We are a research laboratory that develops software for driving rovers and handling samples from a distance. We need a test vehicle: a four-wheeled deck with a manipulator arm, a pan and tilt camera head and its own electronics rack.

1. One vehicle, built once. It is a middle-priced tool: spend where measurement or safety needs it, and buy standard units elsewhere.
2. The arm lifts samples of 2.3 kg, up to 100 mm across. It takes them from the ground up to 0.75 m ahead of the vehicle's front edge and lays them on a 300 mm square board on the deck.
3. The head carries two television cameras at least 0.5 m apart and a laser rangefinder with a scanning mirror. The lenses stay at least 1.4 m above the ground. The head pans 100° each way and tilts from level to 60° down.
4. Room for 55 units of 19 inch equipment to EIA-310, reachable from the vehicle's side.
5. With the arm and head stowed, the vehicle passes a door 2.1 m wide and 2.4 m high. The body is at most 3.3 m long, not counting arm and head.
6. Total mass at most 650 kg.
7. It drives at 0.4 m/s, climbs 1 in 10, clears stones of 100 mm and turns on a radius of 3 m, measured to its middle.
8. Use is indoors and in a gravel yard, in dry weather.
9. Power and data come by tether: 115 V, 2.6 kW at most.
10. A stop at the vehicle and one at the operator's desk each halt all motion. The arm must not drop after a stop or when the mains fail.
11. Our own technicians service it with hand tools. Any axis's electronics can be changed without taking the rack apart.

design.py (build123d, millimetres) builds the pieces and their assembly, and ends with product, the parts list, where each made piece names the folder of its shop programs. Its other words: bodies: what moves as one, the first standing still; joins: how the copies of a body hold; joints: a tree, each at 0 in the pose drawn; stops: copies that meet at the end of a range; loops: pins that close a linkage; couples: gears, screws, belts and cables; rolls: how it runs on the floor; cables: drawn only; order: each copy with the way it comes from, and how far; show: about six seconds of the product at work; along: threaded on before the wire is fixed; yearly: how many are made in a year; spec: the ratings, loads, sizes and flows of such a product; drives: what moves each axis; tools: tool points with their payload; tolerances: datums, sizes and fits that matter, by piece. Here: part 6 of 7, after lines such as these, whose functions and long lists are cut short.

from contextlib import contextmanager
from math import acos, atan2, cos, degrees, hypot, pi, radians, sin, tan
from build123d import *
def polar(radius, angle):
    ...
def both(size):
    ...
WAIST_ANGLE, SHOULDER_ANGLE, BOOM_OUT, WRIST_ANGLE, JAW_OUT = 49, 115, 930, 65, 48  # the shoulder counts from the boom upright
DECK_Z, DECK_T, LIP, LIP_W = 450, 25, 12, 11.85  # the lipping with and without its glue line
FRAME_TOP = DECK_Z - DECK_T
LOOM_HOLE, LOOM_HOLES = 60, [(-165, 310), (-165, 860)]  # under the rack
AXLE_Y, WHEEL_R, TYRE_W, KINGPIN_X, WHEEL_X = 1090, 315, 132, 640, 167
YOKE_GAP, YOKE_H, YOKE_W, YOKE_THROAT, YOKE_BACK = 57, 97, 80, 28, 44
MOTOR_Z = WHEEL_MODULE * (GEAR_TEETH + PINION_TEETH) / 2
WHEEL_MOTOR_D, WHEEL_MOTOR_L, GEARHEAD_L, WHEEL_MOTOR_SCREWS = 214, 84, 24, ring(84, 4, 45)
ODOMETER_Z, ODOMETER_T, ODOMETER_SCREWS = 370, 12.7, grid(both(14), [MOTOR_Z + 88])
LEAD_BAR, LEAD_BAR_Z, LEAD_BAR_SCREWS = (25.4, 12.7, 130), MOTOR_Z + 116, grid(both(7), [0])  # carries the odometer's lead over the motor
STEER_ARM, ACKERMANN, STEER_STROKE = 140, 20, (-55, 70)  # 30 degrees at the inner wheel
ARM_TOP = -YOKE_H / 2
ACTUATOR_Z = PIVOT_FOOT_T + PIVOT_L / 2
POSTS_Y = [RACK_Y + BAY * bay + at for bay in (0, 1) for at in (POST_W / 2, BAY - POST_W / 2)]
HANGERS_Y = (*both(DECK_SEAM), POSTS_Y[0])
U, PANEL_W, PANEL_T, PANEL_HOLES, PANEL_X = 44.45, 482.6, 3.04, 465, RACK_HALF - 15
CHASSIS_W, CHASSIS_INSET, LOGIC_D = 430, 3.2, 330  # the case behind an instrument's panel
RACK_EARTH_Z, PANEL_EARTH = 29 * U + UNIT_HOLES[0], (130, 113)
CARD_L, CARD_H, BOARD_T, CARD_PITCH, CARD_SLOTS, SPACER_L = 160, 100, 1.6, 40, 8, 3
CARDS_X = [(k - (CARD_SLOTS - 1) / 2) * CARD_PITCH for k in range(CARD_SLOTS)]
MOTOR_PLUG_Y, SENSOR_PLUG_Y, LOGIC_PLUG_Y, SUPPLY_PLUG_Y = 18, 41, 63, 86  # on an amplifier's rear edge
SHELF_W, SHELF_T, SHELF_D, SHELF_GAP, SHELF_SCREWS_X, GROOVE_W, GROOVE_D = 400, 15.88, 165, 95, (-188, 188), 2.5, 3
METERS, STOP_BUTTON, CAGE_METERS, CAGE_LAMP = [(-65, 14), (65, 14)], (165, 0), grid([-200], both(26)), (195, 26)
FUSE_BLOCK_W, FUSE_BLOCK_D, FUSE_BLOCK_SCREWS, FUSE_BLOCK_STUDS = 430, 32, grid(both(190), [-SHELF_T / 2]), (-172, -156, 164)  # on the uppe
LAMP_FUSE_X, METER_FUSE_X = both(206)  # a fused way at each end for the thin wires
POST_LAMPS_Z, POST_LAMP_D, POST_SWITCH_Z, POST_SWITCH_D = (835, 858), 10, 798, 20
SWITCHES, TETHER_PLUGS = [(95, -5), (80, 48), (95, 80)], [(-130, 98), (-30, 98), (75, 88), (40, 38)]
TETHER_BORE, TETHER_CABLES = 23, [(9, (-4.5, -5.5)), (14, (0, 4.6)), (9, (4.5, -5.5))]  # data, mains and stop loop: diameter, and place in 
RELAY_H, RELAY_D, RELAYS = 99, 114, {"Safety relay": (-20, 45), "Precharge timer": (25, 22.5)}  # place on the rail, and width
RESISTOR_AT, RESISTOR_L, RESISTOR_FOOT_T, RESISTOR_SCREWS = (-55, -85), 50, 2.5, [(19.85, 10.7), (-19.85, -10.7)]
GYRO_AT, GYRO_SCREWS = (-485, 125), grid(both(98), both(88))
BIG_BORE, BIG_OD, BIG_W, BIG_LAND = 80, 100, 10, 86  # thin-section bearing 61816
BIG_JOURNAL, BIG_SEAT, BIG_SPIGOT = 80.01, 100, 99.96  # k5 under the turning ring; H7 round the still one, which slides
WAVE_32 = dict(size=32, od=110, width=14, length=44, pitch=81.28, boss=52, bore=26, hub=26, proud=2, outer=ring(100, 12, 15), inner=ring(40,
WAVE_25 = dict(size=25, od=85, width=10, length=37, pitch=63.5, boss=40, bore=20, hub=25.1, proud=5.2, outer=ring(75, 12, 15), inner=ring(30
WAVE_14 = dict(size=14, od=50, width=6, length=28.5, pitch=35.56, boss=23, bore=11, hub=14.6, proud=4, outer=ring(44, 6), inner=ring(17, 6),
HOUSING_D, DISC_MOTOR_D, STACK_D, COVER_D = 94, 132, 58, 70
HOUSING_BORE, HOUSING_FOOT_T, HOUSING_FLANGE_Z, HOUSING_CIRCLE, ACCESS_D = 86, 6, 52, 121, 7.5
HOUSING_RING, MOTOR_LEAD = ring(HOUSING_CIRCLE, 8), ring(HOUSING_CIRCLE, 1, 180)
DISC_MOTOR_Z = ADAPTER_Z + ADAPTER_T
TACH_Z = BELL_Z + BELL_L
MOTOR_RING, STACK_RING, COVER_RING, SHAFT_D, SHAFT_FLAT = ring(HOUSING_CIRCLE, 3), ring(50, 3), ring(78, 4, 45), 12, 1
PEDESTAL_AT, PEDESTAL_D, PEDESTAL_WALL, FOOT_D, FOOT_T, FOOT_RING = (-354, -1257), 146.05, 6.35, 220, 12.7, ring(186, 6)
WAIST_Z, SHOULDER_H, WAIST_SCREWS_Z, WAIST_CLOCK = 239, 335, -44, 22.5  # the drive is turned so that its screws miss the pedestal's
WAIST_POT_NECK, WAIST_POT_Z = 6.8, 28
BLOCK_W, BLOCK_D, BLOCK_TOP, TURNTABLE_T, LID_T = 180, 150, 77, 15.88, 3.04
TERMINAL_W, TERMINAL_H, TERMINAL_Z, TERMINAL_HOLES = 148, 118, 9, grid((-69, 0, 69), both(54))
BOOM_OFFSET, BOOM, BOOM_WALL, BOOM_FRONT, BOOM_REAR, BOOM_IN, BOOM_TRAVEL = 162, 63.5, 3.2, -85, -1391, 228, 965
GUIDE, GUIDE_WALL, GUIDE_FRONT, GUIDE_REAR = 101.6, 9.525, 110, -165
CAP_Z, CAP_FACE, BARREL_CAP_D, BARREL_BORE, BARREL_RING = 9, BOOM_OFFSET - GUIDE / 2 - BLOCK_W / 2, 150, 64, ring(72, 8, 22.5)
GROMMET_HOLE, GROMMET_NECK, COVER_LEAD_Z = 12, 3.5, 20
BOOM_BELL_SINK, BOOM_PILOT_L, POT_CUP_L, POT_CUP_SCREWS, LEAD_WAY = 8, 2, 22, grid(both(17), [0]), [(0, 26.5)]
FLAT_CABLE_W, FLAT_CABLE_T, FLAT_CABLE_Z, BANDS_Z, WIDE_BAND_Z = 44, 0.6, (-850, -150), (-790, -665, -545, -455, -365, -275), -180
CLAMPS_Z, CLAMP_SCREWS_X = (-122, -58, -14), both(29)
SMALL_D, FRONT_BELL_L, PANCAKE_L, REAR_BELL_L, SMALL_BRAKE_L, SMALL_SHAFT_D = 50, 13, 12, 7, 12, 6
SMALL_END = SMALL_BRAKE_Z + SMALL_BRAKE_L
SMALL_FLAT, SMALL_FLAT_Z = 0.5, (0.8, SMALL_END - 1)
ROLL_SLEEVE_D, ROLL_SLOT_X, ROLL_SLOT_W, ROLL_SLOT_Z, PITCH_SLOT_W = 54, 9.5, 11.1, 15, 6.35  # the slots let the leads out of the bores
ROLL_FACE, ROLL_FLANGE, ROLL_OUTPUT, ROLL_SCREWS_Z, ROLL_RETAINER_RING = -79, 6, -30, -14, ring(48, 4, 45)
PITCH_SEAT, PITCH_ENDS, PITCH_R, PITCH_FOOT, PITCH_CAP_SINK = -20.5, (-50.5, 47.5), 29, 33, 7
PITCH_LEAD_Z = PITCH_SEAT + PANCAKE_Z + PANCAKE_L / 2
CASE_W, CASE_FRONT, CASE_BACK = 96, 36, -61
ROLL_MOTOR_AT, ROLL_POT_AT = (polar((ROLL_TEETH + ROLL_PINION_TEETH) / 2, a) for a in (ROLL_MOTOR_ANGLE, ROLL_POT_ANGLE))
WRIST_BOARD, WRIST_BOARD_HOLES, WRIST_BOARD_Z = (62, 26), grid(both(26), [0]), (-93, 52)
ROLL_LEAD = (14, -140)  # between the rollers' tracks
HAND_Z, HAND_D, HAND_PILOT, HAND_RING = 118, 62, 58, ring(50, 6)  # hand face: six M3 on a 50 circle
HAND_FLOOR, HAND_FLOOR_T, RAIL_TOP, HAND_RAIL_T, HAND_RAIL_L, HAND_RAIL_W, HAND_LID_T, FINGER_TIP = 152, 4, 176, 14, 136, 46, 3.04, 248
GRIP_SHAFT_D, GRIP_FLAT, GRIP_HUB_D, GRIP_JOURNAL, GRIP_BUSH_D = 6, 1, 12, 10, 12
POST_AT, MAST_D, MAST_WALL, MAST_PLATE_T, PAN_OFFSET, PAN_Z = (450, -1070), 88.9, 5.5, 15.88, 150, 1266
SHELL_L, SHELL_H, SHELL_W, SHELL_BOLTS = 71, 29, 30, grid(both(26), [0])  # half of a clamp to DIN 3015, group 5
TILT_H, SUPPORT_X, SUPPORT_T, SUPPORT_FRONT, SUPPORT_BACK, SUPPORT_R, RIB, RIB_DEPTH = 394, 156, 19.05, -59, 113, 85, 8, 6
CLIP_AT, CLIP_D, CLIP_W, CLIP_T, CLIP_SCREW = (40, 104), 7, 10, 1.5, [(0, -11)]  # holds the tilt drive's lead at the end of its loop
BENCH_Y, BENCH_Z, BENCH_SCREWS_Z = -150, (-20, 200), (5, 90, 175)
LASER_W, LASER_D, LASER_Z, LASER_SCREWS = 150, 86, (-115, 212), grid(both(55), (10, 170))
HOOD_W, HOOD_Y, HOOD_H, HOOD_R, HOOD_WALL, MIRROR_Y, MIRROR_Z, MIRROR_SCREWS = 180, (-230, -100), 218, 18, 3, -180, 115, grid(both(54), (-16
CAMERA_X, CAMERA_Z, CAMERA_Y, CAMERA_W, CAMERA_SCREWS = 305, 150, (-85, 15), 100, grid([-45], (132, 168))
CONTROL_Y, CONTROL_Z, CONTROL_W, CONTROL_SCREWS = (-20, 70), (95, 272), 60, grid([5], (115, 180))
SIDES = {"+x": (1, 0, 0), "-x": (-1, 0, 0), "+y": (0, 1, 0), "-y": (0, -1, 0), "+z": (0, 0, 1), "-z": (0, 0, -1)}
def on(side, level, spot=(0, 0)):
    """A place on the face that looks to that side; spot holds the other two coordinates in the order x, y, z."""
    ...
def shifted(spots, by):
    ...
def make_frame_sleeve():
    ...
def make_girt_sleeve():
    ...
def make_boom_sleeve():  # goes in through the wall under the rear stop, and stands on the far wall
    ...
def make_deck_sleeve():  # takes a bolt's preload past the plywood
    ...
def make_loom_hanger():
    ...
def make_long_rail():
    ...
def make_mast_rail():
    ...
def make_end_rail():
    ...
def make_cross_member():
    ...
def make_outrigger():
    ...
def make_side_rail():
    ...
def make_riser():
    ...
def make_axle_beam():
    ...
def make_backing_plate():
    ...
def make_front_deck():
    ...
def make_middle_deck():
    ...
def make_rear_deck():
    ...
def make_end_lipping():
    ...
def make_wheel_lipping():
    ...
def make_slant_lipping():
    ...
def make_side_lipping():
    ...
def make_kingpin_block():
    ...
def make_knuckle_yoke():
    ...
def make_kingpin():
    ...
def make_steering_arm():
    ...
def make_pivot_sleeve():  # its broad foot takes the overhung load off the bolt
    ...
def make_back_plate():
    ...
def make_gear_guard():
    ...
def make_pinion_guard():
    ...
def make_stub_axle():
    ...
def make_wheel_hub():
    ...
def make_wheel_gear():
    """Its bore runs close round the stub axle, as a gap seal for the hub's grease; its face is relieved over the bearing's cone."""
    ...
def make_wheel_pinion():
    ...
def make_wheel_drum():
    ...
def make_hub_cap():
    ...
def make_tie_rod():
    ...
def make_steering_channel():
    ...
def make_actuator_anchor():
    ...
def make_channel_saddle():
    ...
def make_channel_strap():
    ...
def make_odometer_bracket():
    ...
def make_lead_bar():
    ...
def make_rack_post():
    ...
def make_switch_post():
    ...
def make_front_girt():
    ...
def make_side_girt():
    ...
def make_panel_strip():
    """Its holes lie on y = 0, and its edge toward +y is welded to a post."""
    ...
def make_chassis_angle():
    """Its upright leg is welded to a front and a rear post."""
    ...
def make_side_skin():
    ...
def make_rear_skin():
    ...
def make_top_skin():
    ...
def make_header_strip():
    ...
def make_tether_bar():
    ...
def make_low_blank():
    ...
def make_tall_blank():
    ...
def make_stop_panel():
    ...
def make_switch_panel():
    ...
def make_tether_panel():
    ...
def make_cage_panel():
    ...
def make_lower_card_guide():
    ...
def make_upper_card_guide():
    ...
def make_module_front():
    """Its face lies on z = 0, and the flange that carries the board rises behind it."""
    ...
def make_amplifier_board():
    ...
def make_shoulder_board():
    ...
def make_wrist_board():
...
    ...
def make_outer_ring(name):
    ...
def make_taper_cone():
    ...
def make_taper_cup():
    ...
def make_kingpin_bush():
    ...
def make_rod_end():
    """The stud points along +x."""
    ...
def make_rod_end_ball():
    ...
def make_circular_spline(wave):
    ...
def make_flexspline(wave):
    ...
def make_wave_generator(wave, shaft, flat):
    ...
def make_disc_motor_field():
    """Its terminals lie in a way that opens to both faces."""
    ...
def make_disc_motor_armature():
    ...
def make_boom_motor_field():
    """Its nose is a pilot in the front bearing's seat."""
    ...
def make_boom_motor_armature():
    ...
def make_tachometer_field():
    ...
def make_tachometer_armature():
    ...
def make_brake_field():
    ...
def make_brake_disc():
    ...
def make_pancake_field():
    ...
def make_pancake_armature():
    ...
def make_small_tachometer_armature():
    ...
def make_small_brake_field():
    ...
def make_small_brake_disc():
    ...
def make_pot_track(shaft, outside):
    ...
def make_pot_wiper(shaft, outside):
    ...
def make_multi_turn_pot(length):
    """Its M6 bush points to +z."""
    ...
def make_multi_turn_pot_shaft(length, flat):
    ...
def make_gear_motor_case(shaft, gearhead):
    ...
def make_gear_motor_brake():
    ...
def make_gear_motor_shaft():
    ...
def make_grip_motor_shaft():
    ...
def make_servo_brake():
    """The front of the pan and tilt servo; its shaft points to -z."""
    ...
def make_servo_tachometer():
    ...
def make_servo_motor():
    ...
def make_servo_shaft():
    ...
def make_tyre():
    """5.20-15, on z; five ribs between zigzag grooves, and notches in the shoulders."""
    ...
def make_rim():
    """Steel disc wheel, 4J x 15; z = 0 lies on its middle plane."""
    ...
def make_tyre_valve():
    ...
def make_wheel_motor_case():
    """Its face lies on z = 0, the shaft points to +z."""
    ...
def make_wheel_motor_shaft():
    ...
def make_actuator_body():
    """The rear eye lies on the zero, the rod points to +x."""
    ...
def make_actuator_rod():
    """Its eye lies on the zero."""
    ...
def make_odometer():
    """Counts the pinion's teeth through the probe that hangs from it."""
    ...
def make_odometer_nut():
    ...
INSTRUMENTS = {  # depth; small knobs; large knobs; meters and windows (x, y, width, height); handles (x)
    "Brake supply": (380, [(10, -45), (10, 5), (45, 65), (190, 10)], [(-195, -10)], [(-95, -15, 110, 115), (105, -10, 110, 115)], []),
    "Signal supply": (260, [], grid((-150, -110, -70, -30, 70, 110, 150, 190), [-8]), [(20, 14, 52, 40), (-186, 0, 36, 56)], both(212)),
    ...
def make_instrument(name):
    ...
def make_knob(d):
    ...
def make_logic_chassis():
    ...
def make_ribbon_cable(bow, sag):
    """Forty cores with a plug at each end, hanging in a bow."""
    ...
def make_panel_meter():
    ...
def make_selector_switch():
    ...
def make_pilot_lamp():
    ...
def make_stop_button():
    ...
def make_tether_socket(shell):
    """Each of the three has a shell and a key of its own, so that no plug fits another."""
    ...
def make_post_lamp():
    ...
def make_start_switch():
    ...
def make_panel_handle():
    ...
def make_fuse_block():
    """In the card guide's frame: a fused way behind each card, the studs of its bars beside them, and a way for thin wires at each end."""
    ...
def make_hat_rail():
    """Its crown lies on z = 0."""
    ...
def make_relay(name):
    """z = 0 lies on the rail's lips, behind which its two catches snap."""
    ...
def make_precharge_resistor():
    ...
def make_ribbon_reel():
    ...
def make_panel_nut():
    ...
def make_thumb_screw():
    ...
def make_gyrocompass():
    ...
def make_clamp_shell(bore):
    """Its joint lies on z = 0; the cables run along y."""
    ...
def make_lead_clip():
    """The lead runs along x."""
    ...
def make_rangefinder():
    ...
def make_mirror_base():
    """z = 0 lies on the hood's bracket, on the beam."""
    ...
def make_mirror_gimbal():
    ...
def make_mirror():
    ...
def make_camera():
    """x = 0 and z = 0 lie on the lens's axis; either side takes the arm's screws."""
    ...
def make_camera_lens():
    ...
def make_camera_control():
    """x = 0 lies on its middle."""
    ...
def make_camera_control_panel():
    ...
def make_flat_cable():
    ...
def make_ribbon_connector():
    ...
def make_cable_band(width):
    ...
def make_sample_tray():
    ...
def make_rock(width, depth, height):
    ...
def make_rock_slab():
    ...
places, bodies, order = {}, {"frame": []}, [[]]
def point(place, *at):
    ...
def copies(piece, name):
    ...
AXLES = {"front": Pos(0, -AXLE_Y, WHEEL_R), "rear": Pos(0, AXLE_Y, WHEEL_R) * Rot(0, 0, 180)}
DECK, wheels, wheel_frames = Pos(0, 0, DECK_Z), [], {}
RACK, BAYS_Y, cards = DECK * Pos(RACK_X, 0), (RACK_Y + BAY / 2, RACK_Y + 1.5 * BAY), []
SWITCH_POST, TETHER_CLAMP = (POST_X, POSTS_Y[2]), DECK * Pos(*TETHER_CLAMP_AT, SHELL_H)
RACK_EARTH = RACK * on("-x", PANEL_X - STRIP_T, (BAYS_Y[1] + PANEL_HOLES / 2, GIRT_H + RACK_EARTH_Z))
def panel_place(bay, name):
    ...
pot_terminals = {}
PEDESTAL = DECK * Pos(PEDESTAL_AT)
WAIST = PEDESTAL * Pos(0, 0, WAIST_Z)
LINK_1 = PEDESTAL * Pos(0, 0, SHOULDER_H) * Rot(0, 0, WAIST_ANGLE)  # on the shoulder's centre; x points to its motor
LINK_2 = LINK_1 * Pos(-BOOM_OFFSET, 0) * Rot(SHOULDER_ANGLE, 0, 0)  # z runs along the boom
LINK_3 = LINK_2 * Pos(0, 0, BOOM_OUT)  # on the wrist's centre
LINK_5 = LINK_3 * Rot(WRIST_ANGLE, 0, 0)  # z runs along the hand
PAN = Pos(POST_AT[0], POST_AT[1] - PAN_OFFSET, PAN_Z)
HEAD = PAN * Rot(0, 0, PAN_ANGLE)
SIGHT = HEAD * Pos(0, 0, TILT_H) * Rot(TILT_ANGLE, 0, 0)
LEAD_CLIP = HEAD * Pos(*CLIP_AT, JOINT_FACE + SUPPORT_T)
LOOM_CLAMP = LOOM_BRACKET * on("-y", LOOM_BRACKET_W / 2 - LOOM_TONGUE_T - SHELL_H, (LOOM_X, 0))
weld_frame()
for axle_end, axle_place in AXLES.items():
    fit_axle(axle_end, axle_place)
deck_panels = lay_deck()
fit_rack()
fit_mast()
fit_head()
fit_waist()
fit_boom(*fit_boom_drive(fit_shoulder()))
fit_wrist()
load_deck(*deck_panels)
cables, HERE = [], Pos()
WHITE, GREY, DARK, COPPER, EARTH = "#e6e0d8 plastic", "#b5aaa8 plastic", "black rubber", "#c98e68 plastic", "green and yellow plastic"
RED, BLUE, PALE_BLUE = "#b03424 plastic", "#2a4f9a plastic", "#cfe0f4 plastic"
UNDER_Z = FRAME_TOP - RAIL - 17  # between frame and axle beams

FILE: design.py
def cable(d, finish, *runs):
    """Each run is a body, a frame, and points in that frame."""
    path = [(body, Vector(point(frame, *at))) for body, frame, *points in runs for at in points]
    legs = [(b - a).normalized() for (_, a), (_, b) in zip(path, path[1:])]
    ways = [(a + b).normalized() for a, b in zip(legs[:1] + legs, legs + legs[-1:])]
    cables.append({"d": d, "finish": finish, "through": [[body, list(at), [round(v, 4) for v in way]] for (body, at), way in zip(path, ways)]})


def wires(apart, *runs, starts=((), ())):
    """A potentiometer's two screened wires, side by side along that axis of the runs' frames; starts: a run of its own for each, to its terminal."""
    for way, start in zip(both(1.1), starts):
        cable(2, WHITE, *start, *((body, frame * Pos(Vector(SIDES[apart]) * way), *points) for body, frame, *points in runs))


def fixed(*points):
    return "frame", HERE, *points


def hung(x, first, last):
    """A straight run forward under the frame, through the loom hangers."""
    return [(x, y, UNDER_Z) for y in (first, *(y for y in sorted(HANGERS_Y, reverse=True) if last < y < first), last)]


def tie(frame, body, at, along, radius):
    """A tie round a loom."""
    cable(2, WHITE, (body, frame * Plane(at, z_dir=along).location, *((*polar(radius, 58 * k), 0) for k in range(7))))


def behind(bay, name, across=0, up=0):
    """A terminal on the back of an instrument."""
    return point(panel_place(bay, name), across, up, -(INSTRUMENTS[name][0] if name in INSTRUMENTS else LOGIC_D))


def on_pot(name, frame):
    """The terminals of a joint's flat potentiometer, in that frame."""
    return point(frame.inverse() * pot_terminals[name], 0, 0, 0)


def through_deck(x, y):
    return [(x, y, z) for z in (DECK_Z + 60, FRAME_TOP, FRAME_TOP - 20)]


def from_card(bay, slot, second=False):
    """From an amplifier's plug down the back of the rack and through the deck; a second lead lies beside the first."""
    card, (x, y), plug = cards[bay * CARD_SLOTS + slot], shifted([polar(24 - 7 * second, 45 * slot)], LOOM_HOLES[bay])[0], MOTOR_PLUG_Y + 7 * second
    return [point(card, CARD_L - 3, plug, 8), point(card, CARD_L + 70, plug, 8), (x, y, DECK_Z + 330), *through_deck(x, y)]


def relay_terminal(name, across, row):
    """A terminal in a relay's lower (1) or upper (-1) row, and the way straight back from it."""
    return "frame", places[name][0], *((across, row * (RELAY_H / 2 - 10), RELAY_D + out) for out in (-30, 20))

def wire_stop_circuit(button, loop):
    post, resistor = RACK * Pos(SWITCH_POST), places["Precharge resistor"][0]
    fuses = places["Upper card guide"][1] * on("+y", SHELF_D + FUSE_BLOCK_D, (0, -SHELF_T / 2))
    cable(6, DARK, relay_terminal("Safety relay", -15, 1), fixed((110, 700, 770), (130, 520, 800), (200, *button[1:]), button))
    cable(6, DARK, fixed(loop, (60, 900, 1760), (-70, 900, 1660), (-65, 900, 1540), behind(1, "Logic chassis", 40, 140)))
    cable(7, DARK, relay_terminal("Safety relay", 0, -1), fixed((-40, 920, 860), (-150, 945, 1100), (-120, 940, 1460), behind(1, "Logic chassis", 70, 140)))
    cable(5, DARK, relay_terminal("Safety relay", -15, -1), fixed((90, 680, 860), (50, POSTS_Y[2], 980), (70, POSTS_Y[2], 1170)),
          ("frame", post, (-90, 0, POST_SWITCH_Z), (-30, 0, POST_SWITCH_Z), (5.4, 0, POST_SWITCH_Z)))
    cable(7, DARK, relay_terminal("Safety relay", 0, 1), fixed((-60, 770, 740), (-165, 750, 690), (-165, 750, 610), behind(1, "Motor supply", -110)))
    cable(5, DARK, relay_terminal("Precharge timer", 0, 1), fixed((-60, 930, 745), (-160, 945, 700), (-160, 945, 645), behind(1, "Motor supply", 85, 50)))
    body, timer, *way = relay_terminal("Precharge timer", 0, -1)
    cable(4, RED, relay_terminal("Safety relay", 15, -1), (body, timer, *way[::-1]))
    end = RESISTOR_L / 2 + 10
    cable(3, RED, relay_terminal("Safety relay", 15, 1), ("frame", resistor, (end + 15, -10, 110), (end + 25, 0, 30), (end, 0, 8)))
    cable(3, RED, ("frame", resistor, (-end, 0, 8), (-end - 25, 0, 40), (-end, 10, 170)), fixed((20, 1040, 800)), ("frame", fuses, (LAMP_FUSE_X - 4, -50, 70), (LAMP_FUSE_X - 4, 0, 35), (LAMP_FUSE_X - 4, 0, 8)))
    for z in POST_LAMPS_Z:
        cable(2, WHITE, ("frame", post, (5.4, 0, z), (-6, 0, z - 12), (-8, 0, POST_SWITCH_Z + 12), (-16, 0, POST_SWITCH_Z)))


def wire_rack():
    tether, stop = panel_place(1, "Tether panel"), panel_place(0, "Stop panel")
    data, mains, loop = (point(tether, *spot, PANEL_T - 30) for spot in TETHER_PLUGS[1:])
    inlet = behind(1, "Motor supply", 120)
    cable(14, DARK, fixed(mains, (60, 960, 1800), (-130, 1000, 1550), (-200, 1000, 760), (-180, 985, 610), inlet))
    lug, (x, y) = lambda k, out=21: point(places["Earth lug"][k], out, 0, 2.8), LOOM_HOLES[1]
    cable(4, EARTH, fixed(mains, point(tether, TETHER_PLUGS[2][0] + 8, TETHER_PLUGS[2][1] + 14, -48), point(tether, PANEL_EARTH[0] - 44, PANEL_EARTH[1], -22), lug(3, 34), lug(3)))
    cable(4, EARTH, fixed(lug(4), lug(4, 40), point(RACK_EARTH, -30, -70, 20), lug(1, 45), lug(1)))
    cable(4, EARTH, fixed(lug(2), lug(2, 45), point(RACK_EARTH, -12, 90, 60), (-60, 1050, 1690), (-170, 1035, 1500), (-195, 1030, 1160), (-215, 1025, 760), (x, y + 13, DECK_Z + 160), (x, y + 13, DECK_Z + 40), (x, y + 13, FRAME_TOP - 20),
                          *hung(-120, 780, -880), (-160, -935, UNDER_Z + 6), (-170, -968, 385), lug(0)))
    cable(8, GREY, fixed(data, (100, 760, 1800), (-90, 560, 1500), (-60, 470, 1120), (50, 460, 1040), behind(0, "Data link", 150)))
    cable(8, GREY, fixed(behind(0, "Data link", 170), (50, 480, 1040), (-70, 530, 1120), (-110, 660, 1290), behind(1, "Logic chassis", -120)))
    cable(8, DARK, fixed(behind(1, "Motor supply", -170), (-175, 620, 590), (-150, 500, 585), behind(0, "Brake supply", 150)))
    for name in ("Signal supply", "Fan tray", "Heading readout"):
        end = behind(0, name, -150)
        cable(7, DARK, fixed(behind(0, "Brake supply", -150), (-130, 150, 640), (-110, 150, end[2] - 20), end))
    fan = behind(1, "Fan tray", 190)
    cable(7, DARK, fixed(behind(1, "Motor supply", 190), (-160, fan[1], 620), (-120, fan[1], 880), (20, *fan[1:]), fan))
    wire_stop_circuit(point(stop, *STOP_BUTTON, PANEL_T - 47), loop)
    cable(8, GREY, fixed(behind(0, "Signal supply", 150), (-60, 540, 800), (-130, 700, 1150), (-110, 750, 1300), behind(1, "Logic chassis", -60)))
    for bay, guide in enumerate(places["Upper card guide"]):
        fuses, cage = guide * on("+y", SHELF_D + FUSE_BLOCK_D, (0, -SHELF_T / 2)), panel_place(bay, "Cage panel")
        feeds = (10, RED, behind(1, "Motor supply", 30 * bay, 40)), (10, DARK, behind(1, "Motor supply", 30 * bay, 65)), (6, BLUE, behind(0, "Brake supply", 60 + 30 * bay))
        for (d, finish, source), x in zip(feeds, FUSE_BLOCK_STUDS):
            stud_end = point(fuses, x, 0, 14)
            cable(d, finish, fixed(source, (source[0] - 45, source[1], source[2] + 70), (-90, stud_end[1], stud_end[2] - 110), point(fuses, x, 0, 90), stud_end))
        minus, common = behind(0, "Brake supply", 60 + 30 * bay, 25), fuses * Pos(FUSE_BLOCK_STUDS[1], 0)  # the brake rail's return
        cable(6, DARK, fixed(minus, (minus[0] - 30, minus[1], minus[2] + 70)), ("frame", common, (20, -130, 150), (16, -10, 70), (0, 0, 14)))
        for k, (card, x) in enumerate(zip(cards[bay * CARD_SLOTS:], CARDS_X)):
            cable(6, RED, ("frame", fuses, (-x, 0, 8), (-x - 4, -2, 34), (-x + 2, -26, 52)), ("frame", card, (CARD_L + 60, SUPPLY_PLUG_Y - 16, 10), (CARD_L + 20, SUPPLY_PLUG_Y, 7), (CARD_L - 1, SUPPLY_PLUG_Y, 7)))
            source = behind(1, "Logic chassis", x, -90 - 70 * bay)
            way = [(-75, source[1], 1180), (-65, source[1], 1090)] if bay else [(-75 - 7 * k, source[1] - 45, 1280), (-75 - 7 * k, 570, 1235)]
            cable(6, GREY, fixed(source, *way), ("frame", card, (CARD_L + 130, LOGIC_PLUG_Y - 5, 8), (CARD_L + 50, LOGIC_PLUG_Y - 5, 6), (CARD_L - 1, LOGIC_PLUG_Y, 6)))
            cable(4, GREY, ("frame", card, (CARD_L - 1, SENSOR_PLUG_Y, 5), (CARD_L + 25, SENSOR_PLUG_Y - 4, 6), (CARD_L + 70, MOTOR_PLUG_Y, 8)))
        for (x, y), depth, way in [(spot, 36, METER_FUSE_X) for spot in CAGE_METERS] + [(CAGE_LAMP, 40, LAMP_FUSE_X)]:
            cable(4, WHITE, ("frame", cage, (x, y, PANEL_T - depth), (x, y, -SHELF_D - 20), (x, y, -SHELF_D - 60)), ("frame", fuses, (way, -12, 45), (way, 0, 8)))
    for frame, spots, depth, target in ((stop, METERS, 36, (0, "Signal supply")), (panel_place(1, "Switch panel"), SWITCHES, 45, (1, "Motor supply"))):
        for k, (x, y) in enumerate(spots):
            start, end = point(frame, x, y, PANEL_T - depth), behind(*target, -25 - 20 * k)
            cable(4, DARK, fixed(start, (end[0] + 60, *start[1:]), (end[0] - 35, end[1], end[2] + 120), (end[0] - 30, end[1], end[2] + 20), end))
    for k, (spot, (d, (x, z))) in enumerate(zip(TETHER_PLUGS[1:], TETHER_CABLES)):  # the tether, slack round the rack's corner, then down to its clamp
        cable(d, DARK, ("frame", tether, (*spot, PANEL_T + 46), (spot[0] + 25, spot[1] - 45, 90)),
              fixed((385, 1030 + 12 * k, 1660 + 22 * k), (372, 1160 + 12 * k, 1590 + 15 * k), (270, 1200 + 12 * k, 1490), (90, 1180 + 12 * k, 1100), (x, 1180 + 12 * k, 600)),
              ("frame", TETHER_CLAMP, (x, -70, z + 10), (x, -SHELL_W / 2, z), (x, SHELL_W / 2, z)))
    for k in range(3):  # ribbons from the reel, and patch leads in front of the second cage
        cable(12, "#d8cbd6 plastic", ("frame", tether, (TETHER_PLUGS[0][0] + 12 * k, TETHER_PLUGS[0][1] - 44, 20)), fixed((350, 780 + 12 * k, 1690), (345, 1030 + 12 * k, 1600), (335, 1062 + 12 * k, 1400), (322, 1056 + 12 * k, 1195), (309, 1056 + 12 * k, 1172)))
        cable(7, (WHITE, DARK, GREY)[k], fixed((305, 720 + 40 * k, 1032), (345, 700 + 50 * k, 987 - 12 * k), (355, 860 + 20 * k, 940 - 14 * k), (352, 1004 + 10 * k, 997), (350, 1010 + 10 * k, 1172), (258, 930 + 20 * k, 1237)))


def wire_vehicle():
    for slot, (name, side) in enumerate(wheel_frames.items()):
        sx, sy = (1 if v > 0 else -1 for v in point(side, 0, 0, 0)[:2])
        lane, at = LOOM_HOLES[1][0] + 75 + 12 * slot, lambda x, y, z: (sx * x, sy * y, z)
        run = hung(lane, 780, -880) if sy < 0 else [(LOOM_HOLES[1][0] + 60 * sx, 940, UNDER_Z)]
        cable(10, WHITE, fixed(*from_card(1, slot), *run, at(400, 1030, UNDER_Z), at(515, 1030, UNDER_Z + 4), at(534, 1030, 430)),
              (f"{name} knuckle", HERE, at(528, 1050, 520), at(504, 1080, 585), at(518, AXLE_Y, 620), point(side, 0, MOTOR_Z + 85, YOKE_BACK - GEARHEAD_L - WHEEL_MOTOR_L - 26)))
        if sy > 0:
            cable(4, WHITE, (f"{name} knuckle", side, (0, MOTOR_Z + 96, -85), (0, LEAD_BAR_Z - 2, -98), (0, LEAD_BAR_Z + 9, -75), (0, LEAD_BAR_Z + 9, -20), (0, ODOMETER_Z + 22, 30), (0, ODOMETER_Z + 38, 65), (0, ODOMETER_Z + 20, 75)))
    for slot, (end, axle) in enumerate(AXLES.items(), 4):
        run = hung(0, 780, -880) if end == "front" else []
        cable(7, DARK, fixed(*from_card(1, slot), *run), ("frame", axle, (110, 80, UNDER_Z - WHEEL_R), (135, -80, UNDER_Z - WHEEL_R)), (f"{end} actuator", axle, (145, -STEER_ARM, ARM_TOP + ACTUATOR_Z + 29)))
    cable(9, DARK, ("frame", DECK * Pos(GYRO_AT), (-20, -104, 72), (-30, -150, 45), (-110, -190, 8), (-225, -175, 12), (-262, -162, 2), (-272, -140, -40), (-240, -100, UNDER_Z - DECK_Z)),
          fixed((-300, 260, UNDER_Z), (*LOOM_HOLES[0], FRAME_TOP - 15), (*LOOM_HOLES[0], 800), (-90, 290, 1270), behind(0, "Heading readout")))


def wire_head():
    def to_mast(lane, dx, dy):
        return [*hung(lane, 760, -700), (430, -890 + dy, UNDER_Z), (505, -908 + 2 * dy, UNDER_Z), (532 + dx / 2, -915 + 2 * dy, 385), (533 + dx / 2, -950 + dy, 480),
                *((x + dx, y + dy, z) for x, y, z in ((490, -1012, 625), (494, -1014, 780), (512, -1014, 960)))]

    def clamped(x, z, *levels):
        return "frame", LOOM_CLAMP, *((x, level, z) for level in levels)

    x, y = LOOM_HOLES[1]
    loop = [(567, -996, 1275), (542, -885, 1346), (507, -750, 1406), (490, -685, 1459), (500, -725, 1515), (534, -860, 1572), (562, -975, 1617)]  # service loop behind the head, for all of pan and tilt
    cable(12, DARK, fixed(behind(1, "Motor supply", 0, -10), *through_deck(x + 7, y), *to_mast(90, 6, 8)), clamped(12.5, 0, -70, -16, 16), ("frame", Pos(18, 8), *loop),
          ("cradle", SIGHT, (24, 108, -180), (22, 104, -60), (0, 60, 60)))
    cable(14, WHITE, fixed(behind(1, "Logic chassis", 0, 60), (-130, y, 1370), (x - 7, y, DECK_Z + 330), *through_deck(x - 7, y), *to_mast(48, -4, -6)), clamped(-6.5, 0, -70, -30))
    cable(24, WHITE, clamped(-6.5, 0, -30, 16), fixed(*loop), ("cradle", SIGHT, (5, 104, -180), (0, 104, -60), (0, 60, 60)))  # the white loom is wrapped from the clamp on
    cable(7, WHITE, fixed(*from_card(1, 6), *to_mast(63, 9, -9), (535, -1090, 995), (525, -1140, 1050), (480, -1160, 1070), (456, -1165, 1020), (452, -1193, 960)))
    wires("+x", ("frame", PAN, on_pot("pan", PAN), (72, 22, 5.8), (95, 70, -5), (102, 170, -22)), clamped(6, 13, 22, -16, -70), fixed((521, -1023, 960)))
    lie = CLIP_D / 2 + CLIP_T
    cable(CLIP_D, DARK, fixed(*from_card(1, 7), *to_mast(74, -7, 9)), clamped(6, -13, -70, -16, 16),  # the tilt drive's lead has a loop of its own, up to the clip on the support
          fixed((545, -965, 1255), (505, -865, 1262), (440, -825, 1268), (395, -880, 1275), (450, -965, 1300), (545, -1055, 1305)),
          ("head support", LEAD_CLIP, (55, 35, lie + 2), (25, 0, lie), (CLIP_W, 0, lie), (-CLIP_W, 0, lie), (-25, 0, lie)),
          ("head support", HEAD, (-80, 125, 80), (-140, 135, 190), (-330, 110, 330), (-430, 60, TILT_H), (-440, 27, TILT_H)))
    cable(3, WHITE, ("frame", Pos(POST_AT), *((*polar(MAST_D / 2 + 2, angle), z) for angle, z in ((-50, 1165), (-25, 1050), (-5, 915), (10, 760), (25, 625)))))  # the screens' drain wire, down the post
    for z in (625, 915):  # ties
        cable(3, WHITE, ("frame", Pos(*POST_AT, z) * Rot(0, 0, 50), (98, 0, 0), (70, 26, 0), *((*polar(MAST_D / 2 + 2, a), 0) for a in range(70, 300, 44)), (70, -26, 0), (97, -4, 0)))
    for at, along, radius in (((502, -1013, 860), (0.1, 0, 1), 17), ((535, -1011, 1060), (0.2, 0, 1), 19), ((573, -993, 1275), (0, 0.6, 1), 21),
                              ((513, -747, 1406), (-0.2, 1, 0.6), 21), ((506, -722, 1515), (0.2, -1, 0.8), 21)):
        tie(HERE, "frame", at, along, radius)
    for z in (-125, -180):
        tie(SIGHT, "cradle", (12, 107, z), (0, 0, 1), 23)
    for k in range(8):  # flat cable from the near camera, over the cradle's side
        cable(4, PALE_BLUE, ("cradle", SIGHT * Pos(4 * k, 0), (265, CAMERA_Y[1], 120), (250, 48, 85), (200, 84, 0), (115, 128, -85), (40, 120, -110)))
    wires("+y", ("head support", HEAD, on_pot("tilt", HEAD), (-143, 20, TILT_H - 110), (-146, 100, 230), (-140, 135, 190)))
    for way in both(1):
        cable(7, GREY, ("cradle", SIGHT, (way * (CAMERA_X - 25), CAMERA_Y[1], CAMERA_Z + 20), (way * 250, 60, 210), (way * 170, 50, 320), (way * 115, 30, 335), (way * 97, 26, CONTROL_Z[1] + 28)))
        cable(6, WHITE, ("cradle", SIGHT, (20 + 5 * way, MIRROR_Y - 34, LASER_Z[1] + 6), (20 + 5 * way, -270, 240), (20 + 5 * way, -294, 170), (20 + 5 * way, -287, 65), (20 + 5 * way, BENCH_Y - LASER_D, 42)))
        cable(8, GREY, ("cradle", SIGHT, (0, 60, 60), (way * 50, 45, 62), (way * 90, 40, CONTROL_Z[0])))
    cable(8, GREY, ("cradle", SIGHT, (0, 60, 60), (0, -40, 85), (0, BENCH_Y, 90)))


def wire_arm():
    block_face = -BLOCK_D / 2 - SPACER_L - BOARD_T
    terminal = lambda x: ((x, block_face - 6, TERMINAL_Z + 18), (x, block_face - 20, TERMINAL_Z))  # on the upper row
    gather = (-38, 130, UNDER_Z)
    for slot in range(1, CARD_SLOTS):
        cable(7 if slot == 1 else 6, GREY, fixed(*from_card(0, slot), (-100, 220, UNDER_Z), gather))
    cable(5, GREY, fixed(*from_card(0, 1, second=True), (-100, 220, UNDER_Z), gather))
    front = [*hung(*gather[:2], -880), (60, -1300, UNDER_Z), (110, -1420, UNDER_Z - 2), (50, -1468, 376), (-230, -1467, 380), (-490, -1469, 392), (-537, -1446, 410), (-528, -1395, 468)]
    slack = PEDESTAL * Rot(0, 0, WAIST_ANGLE)  # both looms lie loose from the deck's edge on, long enough to wind round the pedestal either way
    cable(16, WHITE, fixed(*front), ("frame", slack, (-165, 45, 45), (-120, 20, 115), (-110, -40, 108), (-100, -95, 48), (-55, -125, 24), (25, -118, 32), (75, -100, 105)),
          ("shoulder block", LINK_1, (84, -96, -110), (68, -100, -35), (0, -100, -8), (-50, block_face - 16, -14)))
    cable(12, GREY, fixed(front[-1]), ("frame", slack, (-150, 80, 22), (-90, 98, 34), (-62, 66, 75), (-92, 15, 60), (-122, -40, 34), (-122, -80, 70), (-92, -76, 150)),
          ("shoulder block", LINK_1, (-80, -92, -105), (-72, -96, -45), (-45, block_face - 12, -24)))
    for start, end in zip(front[-5:-3], front[-4:]):  # lacing
        for k in range(6):
            tie(HERE, "frame", Vector(start) + (Vector(end) - Vector(start)) * (k + 1) / 6, (1, 0, 0), 9)
    for at, along in (((84, -96, -110), (0, 0, 1)), ((68, -100, -35), (-0.7, 0, 0.8)), ((0, -100, -8), (1, 0, -0.1))):
        tie(LINK_1, "shoulder block", at, along, 9)
    inside, way = PEDESTAL * Rot(0, 0, WAIST_CLOCK), MOTOR_LEAD[0][0]
    cable(7, GREY, fixed(*from_card(0, 0), *hung(-108, 200, -600), (-300, -1000, UNDER_Z)),
          ("frame", inside, (-10, 70, UNDER_Z - DECK_Z), (-38, 0, -45), (-38, 0, 0), (-53, 0, 26), (way, 0, 48), (way, 0, 62)))
    cable(5, GREY, fixed(*from_card(0, 0, second=True), *hung(-100, 200, -600), (-292, -1000, UNDER_Z)), ("frame", inside, (-3, 72, UNDER_Z - DECK_Z), (-36, 9, -45), (-36, 9, -10)))
    for level in (29, 10):  # on to the waist's tachometer and brake
        cable(3, WHITE, ("frame", inside, (-36, 9, -10), (-35, 18, level - 8), (-20.5, 20.5, level)))
    skin = -PEDESTAL_D / 2 - 2
    wires("+y", ("frame", WAIST, on_pot("waist", WAIST), (-66, 0, 5.6), (skin, 0, -3), (skin, 0, -20)),
          ("frame", PEDESTAL, (skin - 4, 0, WAIST_Z + WAIST_SCREWS_Z), (skin, 0, 160), (skin - 8, 0, WAIST_POT_Z + 10), (skin, 0, WAIST_POT_Z), (-58, 0, WAIST_POT_Z), (-42, -3, 14)), ("frame", inside, (-36, 9, -10)))
    motor = BLOCK_W / 2 + DISC_MOTOR_Z
    cable(7, WHITE, ("shoulder block", LINK_1, *terminal(57), (85, -96, -18), (112, -70, -10), (BLOCK_W / 2 + HOUSING_FLANGE_Z - 4, way, 0), (motor - 14, way, 0), (motor + 6, way, 0)))
    cable(5, WHITE, ("shoulder block", LINK_1, *terminal(46), (110, -92, -50), (motor + 20, -35, -72), (motor + 72, 0, -62), (BLOCK_W / 2 + TACH_Z + COVER_LEAD_Z, 0, -42), (BLOCK_W / 2 + TACH_Z + COVER_LEAD_Z, 0, -STACK_D / 2)))
    wires("+z", ("shoulder block", LINK_1, (-70, -96, 22), (-90, -88, 26), (-96.5, -66, 22), on_pot("shoulder", LINK_1)),
          starts=[[("shoulder block", LINK_1, terminal(x)[0])] for x in (-59, -63)])
    channel, lane, bend = GUIDE / 2 + 3.1, LEAD_WAY[0][1] - 0.4, 18
    elbow = [(channel + bend - x, 0, lane + bend - z) for x, z in (polar(bend, angle) for angle in range(0, 91, 15))]
    cable(6, WHITE, ("shoulder block", LINK_1, *terminal(-50), (-72, -118, -60), (-92, -105, -150), (-104, -60, -190)),  # its loop winds round the barrel cap
          ("boom guide", LINK_2, (57, -103, 98), (57, -41, 122), (channel, 0, 95), (channel, 0, BARREL_CAP_D / 2), (channel, 0, lane + bend + 5), *elbow, (channel + bend + 5, 0, lane), (95, 0, lane)))
    for d, start, end in ((5, 95, 154), (4, 154, 182)):  # on from the boom's motor to its tachometer, brake and potentiometer
        cable(d, WHITE, ("boom guide", LINK_2, (start, 0, lane), (end, 0, lane)))
    wires("+y", ("boom guide", LINK_2, (182, 0, lane), (187, 0, 23.2), (200, 0, 23), (209, 0, 23), (218, 0, 16), (222, 0, 6.5)))
    cable(9, GREY, ("shoulder block", LINK_1, *terminal(-34), (-60, -122, -70), (-88, -100, -175), (-115, -35, -205), (-135, 10, -160)),
          ("boom guide", LINK_2, (0, -80, 60), (-66, -40, 30), (-68, 30, -10), (-45, 70, 10), (-12, 72, 5), (0, GUIDE / 2 + 9, 5)))
    for k in range(14):  # the ribbon, core by core
        x, low, lie = 3 * k - 19.5, GUIDE / 2 + SPACER_L / 2, BOOM / 2 + 2.2
        cable(3, COPPER, ("boom guide", LINK_2, (x, low, 0), (x, low, CLAMPS_Z[0] - 12), (x, low, CLAMPS_Z[0] - 28), (x, 68, -210), (x, 90, -370), (x, 66, -420)),
              ("boom", LINK_3, (x, 42, -1315), (x, lie, -1275), (x, lie, -1250), (x, lie, FLAT_CABLE_Z[0])))
    board, seat = BOOM / 2 + SPACER_L + BOARD_T + 5, WRIST_BOARD_Z[0]
    cable(4, COPPER, ("boom", LINK_3, (-8, BOOM / 2 + 2.6, FLAT_CABLE_Z[1]), (-8, BOOM / 2 + 3, seat - 28), (-8, board, seat - 8)))
    cable(3, WHITE, ("boom", LINK_3, (12, board, seat - 8), (14, 41, -128), (ROLL_LEAD[0], 32, ROLL_LEAD[1]), (12, 25.5, -144), (ROLL_SLOT_X, 23.2, -152)))
    for start, end in ((-155, -164), (-168, -184)):  # along the sleeve's slot, from the roll motor to its tachometer and brake
        cable(3, WHITE, ("boom", LINK_3, (ROLL_SLOT_X, 23.5, start), (ROLL_SLOT_X, 25.5, (start + end) / 2), (ROLL_SLOT_X, 23.5, end)))
    wires("+y", ("boom", LINK_3, (-12, board, seat + 6), (-40, 62, -88), (-70, 48, -78), (-52, 14, ROLL_FACE + 5), on_pot("wrist roll", LINK_3)))
    front = CASE_FRONT + SPACER_L + BOARD_T + 5
    cable(7, GREY, ("boom", LINK_3, (5, board, seat + 6), (18, 80, -100), (70, 100, -85), (118, 70, -40)),  # one long loop crosses roll and pitch
          ("pitch link", LINK_5, (128, 30, 25), (100, 45, 72), (50, 54, 68), (18, front, WRIST_BOARD_Z[1])))
    cable(4, WHITE, ("pitch link", LINK_5, (12, front, WRIST_BOARD_Z[1] - 6), (45, 50, 44), (62, 20, 42), (62, -22, 36), (46, -38, 14), (24, -38, 3), (PITCH_LEAD_Z + 3, -31, 0), (PITCH_LEAD_Z, -SMALL_D / 2, 0)))
    for x in (PITCH_LEAD_Z + PANCAKE_L, PITCH_SEAT + SMALL_END - SMALL_BRAKE_L / 2):  # through the housing's slot to tachometer and brake
        cable(3, WHITE, ("pitch link", LINK_5, (46, -38, 14), (x + 4, -33, 1), (x, -SMALL_D / 2, 0)))
    wires("+y", ("pitch link", LINK_5, (16, front, WRIST_BOARD_Z[1] - 6), (60, 48, 35), (86, 25, 15)), ("wrist fork", LINK_3, (88, 8, -12), (76, 4, -22), on_pot("wrist pitch", LINK_3)))
    for x, y in (ROLL_MOTOR_AT, ROLL_POT_AT):
        way = 1 if x > 0 else -1
        cable(4, WHITE, ("pitch link", LINK_5, (way * 17, front, WRIST_BOARD_Z[1]), (way * 34, front + 5, 52), (way * 56, 30, 50), (way * 56, -25, 42), (way * 48, y, 24), (x + way * (11 if x < 0 else 6.5), y, 20)))
    cable(4, WHITE, ("pitch link", LINK_5, (-12, front, WRIST_BOARD_Z[1] + 6), (-55, 48, 58), (-92, 45, 75), (-88, 45, 118)), ("hand", LINK_5, (-40, 45, 118), (0, 32, HAND_Z - 14), (0, 11, HAND_Z - 14)))
    cable(3, WHITE, ("hand", LINK_5, (2, 20, HAND_Z - 14), (30, 42, 112), (55, 35, 150), (56, HAND_RAIL_W / 2, RAIL_TOP + 7)))  # spare cores for sensors on the fingers


wire_rack()
wire_vehicle()
wire_head()
wire_arm()


if __name__ == "__main__":
    assembly = Compound(children=[
        *copies(make_long_rail(), "Long rail"),  # Long rail
        *copies(make_mast_rail(), "Mast rail"),  # Mast rail
        *copies(make_end_rail(), "End rail"),  # End rail
        *copies(make_cross_member(), "Cross member"),  # Cross member
        *copies(make_backing_plate(), "Backing plate"),  # Backing plate
        *copies(make_loom_hanger(), "Loom hanger"),  # Loom hanger
        *copies(make_outrigger(), "Outrigger"),  # Outrigger
        *copies(make_side_rail(), "Side rail"),  # Side rail
        *copies(make_riser(), "Riser"),  # Riser
        *copies(make_axle_beam(), "Axle beam"),  # Axle beam
        *copies(make_channel_saddle(), "Channel saddle"),  # Channel saddle
        *copies(make_kingpin_block(), "Kingpin block"),  # Kingpin block
        *copies(make_kingpin_bush(), "Kingpin bush"),  # Kingpin bush
        *copies(make_knuckle_yoke(), "Knuckle yoke"),  # Knuckle yoke
        *copies(make_kingpin(), "Kingpin"),  # Kingpin
        *copies(make_back_plate(), "Back plate"),  # Back plate
        *copies(make_gear_guard(), "Gear guard"),  # Gear guard
        *copies(make_pinion_guard(), "Pinion guard"),  # Pinion guard
        *copies(make_wheel_motor_case(), "Wheel motor"),  # Wheel motor
        *copies(make_wheel_motor_shaft(), "Wheel motor shaft"),  # Wheel motor shaft
        *copies(make_wheel_pinion(), "Wheel pinion"),  # Wheel pinion
        *copies(make_stub_axle(), "Stub axle"),  # Stub axle
        *copies(make_steering_channel(), "Steering channel"),  # Steering channel
        *copies(make_actuator_anchor(), "Actuator anchor"),  # Actuator anchor
        *copies(make_actuator_body(), "Steering actuator"),  # Steering actuator
        *copies(make_actuator_rod(), "Steering actuator rod"),  # Steering actuator rod
        *copies(make_pivot_sleeve(), "Pivot sleeve"),  # Pivot sleeve
        *copies(make_pivot_washer(), "Pivot washer"),  # Pivot washer
        *copies(make_channel_strap(), "Channel strap"),  # Channel strap
        *copies(make_steering_arm(), "Steering arm"),  # Steering arm
        *copies(make_tie_rod(), "Tie rod"),  # Tie rod
        *copies(make_rod_end(), "Rod end"),  # Rod end
        *copies(make_rod_end_ball(), "Rod end ball"),  # Rod end ball
        *copies(make_wheel_hub(), "Wheel hub"),  # Wheel hub
        *copies(make_taper_cone(), "Wheel bearing cone"),  # Wheel bearing cone
        *copies(make_taper_cup(), "Wheel bearing cup"),  # Wheel bearing cup
        *copies(make_wheel_gear(), "Wheel gear"),  # Wheel gear
        *copies(make_wheel_drum(), "Wheel drum"),  # Wheel drum
        *copies(make_axle_washer(), "Axle washer"),  # Axle washer
        *copies(make_castle_nut(), "Castle nut"),  # Castle nut
        *copies(make_split_pin(), "Split pin"),  # Split pin
        *copies(make_hub_cap(), "Hub cap"),  # Hub cap
        *copies(make_rim(), "Rim"),  # Rim
        *copies(make_tyre(), "Tyre"),  # Tyre
        *copies(make_tyre_valve(), "Tyre valve"),  # Tyre valve
        *copies(make_odometer_bracket(), "Odometer bracket"),  # Odometer bracket
        *copies(make_lead_bar(), "Lead bar"),  # Lead bar
        *copies(make_odometer(), "Odometer"),  # Odometer
        *copies(make_odometer_nut(), "Odometer nut"),  # Odometer nut
        *copies(make_frame_sleeve(), "Frame sleeve"),  # Frame sleeve
        *copies(make_front_deck(), "Front deck"),  # Front deck
        *copies(make_middle_deck(), "Middle deck"),  # Middle deck
        *copies(make_rear_deck(), "Rear deck"),  # Rear deck
        *copies(make_deck_sleeve(), "Deck sleeve"),  # Deck sleeve
        *copies(make_toothed_washer(), "Toothed washer"),  # Toothed washer
        *copies(make_earth_lug(), "Earth lug"),  # Earth lug
        *copies(make_end_lipping(), "End lipping"),  # End lipping
        *copies(make_wheel_lipping(), "Wheel lipping"),  # Wheel lipping
        *copies(make_slant_lipping(), "Slant lipping"),  # Slant lipping
        *copies(make_side_lipping(), "Side lipping"),  # Side lipping
        *copies(make_rack_post(), "Rack post"),  # Rack post
        *copies(make_switch_post(), "Switch post"),  # Switch post
        *copies(make_post_lamp(), "Post lamp"),  # Post lamp
        *copies(make_start_switch(), "Start switch"),  # Start switch
        *copies(make_side_girt(), "Side girt"),  # Side girt
        *copies(make_front_girt(), "Front girt"),  # Front girt
        *copies(make_panel_strip(), "First bay strip"),  # First bay strip
        *copies(make_panel_strip(), "Second bay strip"),  # Second bay strip
        *copies(make_chassis_angle(), "Chassis angle"),  # Chassis angle
        *copies(make_top_skin(), "Top skin"),  # Top skin
        *copies(make_header_strip(), "Header strip"),  # Header strip
        *copies(make_girt_sleeve(), "Girt sleeve"),  # Girt sleeve
        *copies(make_instrument("Brake supply"), "Brake supply"),  # Brake supply
        *copies(make_knob(16), "Small knob"),  # Small knob
        *copies(make_knob(26), "Large knob"),  # Large knob
        *copies(make_instrument("Signal supply"), "Signal supply"),  # Signal supply
        *copies(make_stop_panel(), "Stop panel"),  # Stop panel
        *copies(make_panel_meter(), "Panel meter"),  # Panel meter
        *copies(make_panel_nut(), "Panel nut"),  # Panel nut
        *copies(make_stop_button(), "Stop button"),  # Stop button
        *copies(make_panel_handle(), "Panel handle"),  # Panel handle
        *copies(make_low_blank(), "Low blank"),  # Low blank
        *copies(make_instrument("Data link"), "Data link"),  # Data link
        *copies(make_instrument("Fan tray"), "Fan tray"),  # Fan tray
        *copies(make_cage_panel(), "Cage panel"),  # Cage panel
        *copies(make_pilot_lamp(), "Pilot lamp"),  # Pilot lamp
        *copies(make_lower_card_guide(), "Lower card guide"),  # Lower card guide
        *copies(make_upper_card_guide(), "Upper card guide"),  # Upper card guide
        *copies(make_fuse_block(), "Fuse block"),  # Fuse block
        *copies(make_module_front(), "Arm module front"),  # Arm module front
        *copies(make_amplifier_board(), "Amplifier board"),  # Amplifier board
        *copies(make_thumb_screw(), "Thumb screw"),  # Thumb screw
        *copies(make_instrument("Heading readout"), "Heading readout"),  # Heading readout
        *copies(make_tall_blank(), "Middle blank"),  # Middle blank
        *copies(make_tall_blank(), "Top blank"),  # Top blank
        *copies(make_instrument("Motor supply"), "Motor supply"),  # Motor supply
        *copies(make_switch_panel(), "Switch panel"),  # Switch panel
        *copies(make_selector_switch(), "Selector switch"),  # Selector switch
        *copies(make_hat_rail(), "Hat rail"),  # Hat rail
        *copies(make_relay("Safety relay"), "Safety relay"),  # Safety relay
        *copies(make_relay("Precharge timer"), "Precharge timer"),  # Precharge timer
        *copies(make_precharge_resistor(), "Precharge resistor"),  # Precharge resistor
        *copies(make_module_front(), "Drive module front"),  # Drive module front

        *copies(make_logic_chassis(), "Logic chassis"),  # Logic chassis
        *copies(make_ribbon_cable(30, 20), "Short ribbon cable"),  # Short ribbon cable
        *copies(make_ribbon_cable(56, 90), "Long ribbon cable"),  # Long ribbon cable
        *copies(make_tether_panel(), "Tether panel"),  # Tether panel
        *copies(make_ribbon_reel(), "Ribbon reel"),  # Ribbon reel
        *copies(make_tether_socket(26), "Tether socket"),  # Tether socket
        *copies(make_tether_socket(30), "Mains inlet"),  # Mains inlet
        *copies(make_tether_socket(22), "Stop loop socket"),  # Stop loop socket
        *copies(make_rear_skin(), "Rear skin"),  # Rear skin
        *copies(make_side_skin(), "Side skin"),  # Side skin
        *copies(make_tether_bar(), "Tether bar"),  # Tether bar
        *copies(make_clamp_shell(TETHER_BORE), "Tether clamp"),  # Tether clamp
        *copies(make_deck_washer(), "Deck washer"),  # Deck washer
        *copies(make_mast_foot(), "Mast foot"),  # Mast foot
        *copies(make_mast_post(), "Mast post"),  # Mast post
        *copies(make_mast_gusset(), "Mast gusset"),  # Mast gusset
        *copies(make_mast_head(), "Mast head"),  # Mast head
        *copies(make_mast_web(), "Mast web"),  # Mast web
        *copies(make_loom_bracket(), "Loom bracket"),  # Loom bracket
        *copies(make_clamp_shell(38), "Loom clamp"),  # Loom clamp
        *copies(make_head_drive_housing(), "Head drive housing"),  # Head drive housing
        *copies(make_joint_spindle(), "Joint spindle"),  # Joint spindle
        *copies(make_inner_ring("61816"), "Bearing 61816 inner ring"),  # Bearing 61816 inner ring
        *copies(make_outer_ring("61816"), "Bearing 61816 outer ring"),  # Bearing 61816 outer ring
        *copies(make_bearing_retainer(), "Bearing retainer"),  # Bearing retainer
        *copies(make_bearing_shim(), "Bearing shim"),  # Bearing shim
        *copies(make_pot_track(BIG_BORE, 100), "Large potentiometer track"),  # Large potentiometer track
        *copies(make_pot_wiper(BIG_JOURNAL, 100), "Large potentiometer wiper"),  # Large potentiometer wiper
        *copies(make_circular_spline(WAVE_25), "Circular spline 25"),  # Circular spline 25
        *copies(make_flexspline(WAVE_25), "Flexspline 25"),  # Flexspline 25
        *copies(make_servo_brake(), "Servo brake"),  # Servo brake
        *copies(make_servo_tachometer(), "Servo tachometer"),  # Servo tachometer
        *copies(make_servo_motor(), "Servo motor"),  # Servo motor
        *copies(make_servo_shaft(), "Servo shaft"),  # Servo shaft
        *copies(make_servo_plate(), "Servo plate"),  # Servo plate
        *copies(make_wave_generator(WAVE_25, SHAFT_D, SHAFT_FLAT), "Wave generator 25"),  # Wave generator 25
        *copies(make_support_base(), "Support base"),  # Support base
        *copies(make_lead_clip(), "Lead clip"),  # Lead clip
        *copies(make_drive_upright(), "Drive upright"),  # Drive upright
        *copies(make_far_cradle(), "Far cradle"),  # Far cradle
        *copies(make_camera_arm(), "Camera arm"),  # Camera arm
        *copies(make_camera(), "Camera"),  # Camera
        *copies(make_camera_lens(), "Camera lens"),  # Camera lens
        *copies(make_lens_shade(), "Lens shade"),  # Lens shade
        *copies(make_camera_control(), "Camera control"),  # Camera control
        *copies(make_camera_control_panel(), "Camera control panel"),  # Camera control panel
        *copies(make_laser_bench(), "Laser bench"),  # Laser bench
        *copies(make_rangefinder(), "Rangefinder"),  # Rangefinder
        *copies(make_hood_bracket(), "Hood bracket"),  # Hood bracket
        *copies(make_mirror_hood(), "Mirror hood"),  # Mirror hood
        *copies(make_mirror_base(), "Mirror base"),  # Mirror base
        *copies(make_mirror_gimbal(), "Mirror gimbal"),  # Mirror gimbal
        *copies(make_mirror(), "Mirror"),  # Mirror
        *copies(make_counterweight(), "Counterweight"),  # Counterweight
        *copies(make_near_cradle(), "Near cradle"),  # Near cradle
        *copies(make_trunnion(), "Trunnion"),  # Trunnion
        *copies(make_bearing_upright(), "Bearing upright"),  # Bearing upright
        *copies(make_inner_ring("6004"), "Bearing 6004 inner ring"),  # Bearing 6004 inner ring
        *copies(make_outer_ring("6004"), "Bearing 6004 outer ring"),  # Bearing 6004 outer ring
        *copies(make_bearing_cap(), "Bearing cap"),  # Bearing cap
        *copies(make_sighting_post(), "Sighting post"),  # Sighting post
        *copies(make_trim_rod(), "Trim rod"),  # Trim rod
        *copies(make_trim_weight(), "Trim weight"),  # Trim weight
        *copies(make_pedestal_foot(), "Pedestal foot"),  # Pedestal foot
        *copies(make_pedestal_tube(), "Pedestal tube"),  # Pedestal tube
        *copies(make_waist_housing(), "Waist housing"),  # Waist housing
        *copies(make_gear_housing(), "Gear housing"),  # Gear housing
        *copies(make_waist_spindle(), "Waist spindle"),  # Waist spindle
        *copies(make_circular_spline(WAVE_32), "Circular spline 32"),  # Circular spline 32
        *copies(make_flexspline(WAVE_32), "Flexspline 32"),  # Flexspline 32
        *copies(make_wave_generator(WAVE_32, SHAFT_D, SHAFT_FLAT), "Wave generator 32"),  # Wave generator 32
        *copies(make_motor_shaft(), "Motor shaft"),  # Motor shaft
        *copies(make_shaft_spacer(), "Shaft spacer"),  # Shaft spacer
        *copies(make_motor_adapter(), "Motor adapter"),  # Motor adapter
        *copies(make_inner_ring("6001"), "Bearing 6001 inner ring"),  # Bearing 6001 inner ring
        *copies(make_outer_ring("6001"), "Bearing 6001 outer ring"),  # Bearing 6001 outer ring
        *copies(make_disc_motor_field(), "Disc motor field"),  # Disc motor field
        *copies(make_disc_motor_armature(), "Disc motor armature"),  # Disc motor armature
        *copies(make_motor_bell(), "Motor bell"),  # Motor bell
        *copies(make_tachometer_field(), "Tachometer field"),  # Tachometer field
        *copies(make_tachometer_armature(), "Tachometer rotor"),  # Tachometer rotor
        *copies(make_brake_field(), "Brake field"),  # Brake field
        *copies(make_brake_disc(), "Brake rotor"),  # Brake rotor
        *copies(make_turntable(), "Turntable"),  # Turntable
        *copies(make_shoulder_block(), "Shoulder block"),  # Shoulder block
        *copies(make_shoulder_barrel(), "Shoulder barrel"),  # Shoulder barrel
        *copies(make_brake_cover(), "Brake cover"),  # Brake cover
        *copies(make_grommet(), "Grommet"),  # Grommet
        *copies(make_grommet(WAIST_POT_NECK), "Long grommet"),  # Long grommet
        *copies(make_shoulder_lid(), "Shoulder lid"),  # Shoulder lid
        *copies(make_board_spacer(), "Board spacer"),  # Board spacer
        *copies(make_shoulder_board(), "Shoulder board"),  # Shoulder board
        *copies(make_barrel_cap(), "Barrel cap"),  # Barrel cap
        *copies(make_pinion_shaft(), "Pinion shaft"),  # Pinion shaft
        *copies(make_boom_motor_field(), "Boom motor field"),  # Boom motor field
        *copies(make_boom_motor_armature(), "Boom motor armature"),  # Boom motor armature
        *copies(make_boom_bell(), "Boom bell"),  # Boom bell
        *copies(make_potentiometer_cup(), "Potentiometer cup"),  # Potentiometer cup
        *copies(make_multi_turn_pot(28), "Boom potentiometer"),  # Boom potentiometer
        *copies(make_multi_turn_pot_shaft(20, 0), "Boom potentiometer shaft"),  # Boom potentiometer shaft
        *copies(make_boom_guide(), "Boom guide"),  # Boom guide
        *copies(make_inner_ring("625"), "Bearing 625 inner ring"),  # Bearing 625 inner ring
        *copies(make_outer_ring("625"), "Bearing 625 outer ring"),  # Bearing 625 outer ring
        *copies(make_roller_tyre(), "Roller tyre"),  # Roller tyre
        *copies(make_roller_spacer(), "Roller spacer"),  # Roller spacer
        *copies(make_roller_pin(), "Roller pin"),  # Roller pin
        *copies(make_eccentric_pin(), "Eccentric pin"),  # Eccentric pin
        *copies(make_boom_tube(), "Boom tube"),  # Boom tube
        *copies(make_boom_rack(), "Boom rack"),  # Boom rack
        *copies(make_flat_cable(), "Flat cable"),  # Flat cable
        *copies(make_cable_band(8), "Cable band"),  # Cable band
        *copies(make_cable_band(40), "Wide cable band"),  # Wide cable band
        *copies(make_roll_housing(), "Roll housing"),  # Roll housing
        *copies(make_roll_spindle(), "Roll spindle"),  # Roll spindle
        *copies(make_inner_ring("6805"), "Bearing 6805 inner ring"),  # Bearing 6805 inner ring
        *copies(make_outer_ring("6805"), "Bearing 6805 outer ring"),  # Bearing 6805 outer ring
        *copies(make_roll_retainer(), "Roll retainer"),  # Roll retainer
        *copies(make_pot_track(25, 40), "Small potentiometer track"),  # Small potentiometer track
        *copies(make_pot_wiper(25, 40), "Small potentiometer wiper"),  # Small potentiometer wiper
        *copies(make_circular_spline(WAVE_14), "Circular spline 14"),  # Circular spline 14
        *copies(make_flexspline(WAVE_14), "Flexspline 14"),  # Flexspline 14
        *copies(make_small_shaft(), "Small shaft"),  # Small shaft
        *copies(make_wave_generator(WAVE_14, SMALL_SHAFT_D, SMALL_FLAT), "Wave generator 14"),  # Wave generator 14
        *copies(make_small_spacer(), "Small spacer"),  # Small spacer
        *copies(make_front_bell(), "Front bell"),  # Front bell
        *copies(make_inner_ring("686"), "Bearing 686 inner ring"),  # Bearing 686 inner ring
        *copies(make_outer_ring("686"), "Bearing 686 outer ring"),  # Bearing 686 outer ring
        *copies(make_pancake_field(), "Pancake motor field"),  # Pancake motor field
        *copies(make_pancake_armature(), "Pancake motor armature"),  # Pancake motor armature
        *copies(make_pancake_field(), "Small tachometer field"),  # Small tachometer field
        *copies(make_small_tachometer_armature(), "Small tachometer rotor"),  # Small tachometer rotor
        *copies(make_rear_bell(), "Rear bell"),  # Rear bell
        *copies(make_small_brake_field(), "Small brake field"),  # Small brake field
        *copies(make_small_brake_disc(), "Small brake rotor"),  # Small brake rotor
        *copies(make_wrist_board(), "Wrist board"),  # Wrist board
        *copies(make_boom_stop(), "Boom stop"),  # Boom stop
        *copies(make_nut_plate(), "Nut plate"),  # Nut plate
        *copies(make_boom_sleeve(), "Boom sleeve"),  # Boom sleeve
        *copies(make_boom_buffer(), "Boom buffer"),  # Boom buffer
        *copies(make_ribbon_connector(), "Ribbon connector"),  # Ribbon connector
        *copies(make_cable_clamp(), "Cable clamp"),  # Cable clamp
        *copies(make_fork_base(), "Fork base"),  # Fork base
        *copies(make_hub_cheek(), "Hub cheek"),  # Hub cheek
        *copies(make_pitch_housing(), "Pitch housing"),  # Pitch housing
        *copies(make_pitch_hub(), "Pitch hub"),  # Pitch hub
        *copies(make_pitch_cap(), "Pitch cap"),  # Pitch cap
        *copies(make_case_plate(), "Case plate"),  # Case plate
        *copies(make_gear_motor_case(4, 21), "Gear motor"),  # Gear motor
        *copies(make_gear_motor_brake(), "Gear motor brake"),  # Gear motor brake
        *copies(make_gear_motor_shaft(), "Gear motor shaft"),  # Gear motor shaft
        *copies(make_roll_pinion(), "Roll pinion"),  # Roll pinion
        *copies(make_multi_turn_pot(20), "Small potentiometer"),  # Small potentiometer
        *copies(make_multi_turn_pot_shaft(16, 0.5), "Small potentiometer shaft"),  # Small potentiometer shaft
        *copies(make_gear_case(), "Gear case"),  # Gear case
        *copies(make_inner_ring("6802"), "Bearing 6802 inner ring"),  # Bearing 6802 inner ring
        *copies(make_outer_ring("6802"), "Bearing 6802 outer ring"),  # Bearing 6802 outer ring
        *copies(make_spindle_spacer(), "Spindle spacer"),  # Spindle spacer
        *copies(make_hand_body(), "Hand body"),  # Hand body
        *copies(make_gear_motor_case(GRIP_SHAFT_D, 26), "Grip motor"),  # Grip motor
        *copies(make_gear_motor_brake(), "Grip motor brake"),  # Grip motor brake
        *copies(make_grip_motor_shaft(), "Grip motor shaft"),  # Grip motor shaft
        *copies(make_hand_pinion(), "Hand pinion"),  # Hand pinion
        *copies(make_hand_pot_pinion(), "Hand pot pinion"),  # Hand pot pinion
        *copies(make_hand_rail(), "Hand rail"),  # Hand rail
        *copies(make_jaw_rack(), "Jaw rack"),  # Jaw rack
        *copies(make_hand_lid(), "Hand lid"),  # Hand lid
        *copies(make_pinion_bush(), "Pinion bush"),  # Pinion bush
        *copies(make_finger(), "Finger"),  # Finger
        *copies(make_finger_pad(), "Finger pad"),  # Finger pad
        *copies(make_hand_spindle(), "Hand spindle"),  # Hand spindle
        *copies(make_roll_gear(), "Roll gear"),  # Roll gear
        *copies(make_bearing_cheek(), "Bearing cheek"),  # Bearing cheek
        *copies(make_gyrocompass(), "Gyrocompass"),  # Gyrocompass
        *copies(make_sample_tray(), "Sample tray"),  # Sample tray
        *copies(make_rock(125, 105, 105), "Large rock"),  # Large rock
        *copies(make_rock(80, 62, 42), "Small rock"),  # Small rock
        *copies(make_rock_slab(), "Rock slab"),  # Rock slab
        *copies(make_bolt(8, 50), "Bolt M8x50"),  # Bolt M8x50
        *copies(make_bolt(8, 100), "Bolt M8x100"),  # Bolt M8x100
        *copies(make_bolt(8, 110), "Bolt M8x110"),  # Bolt M8x110
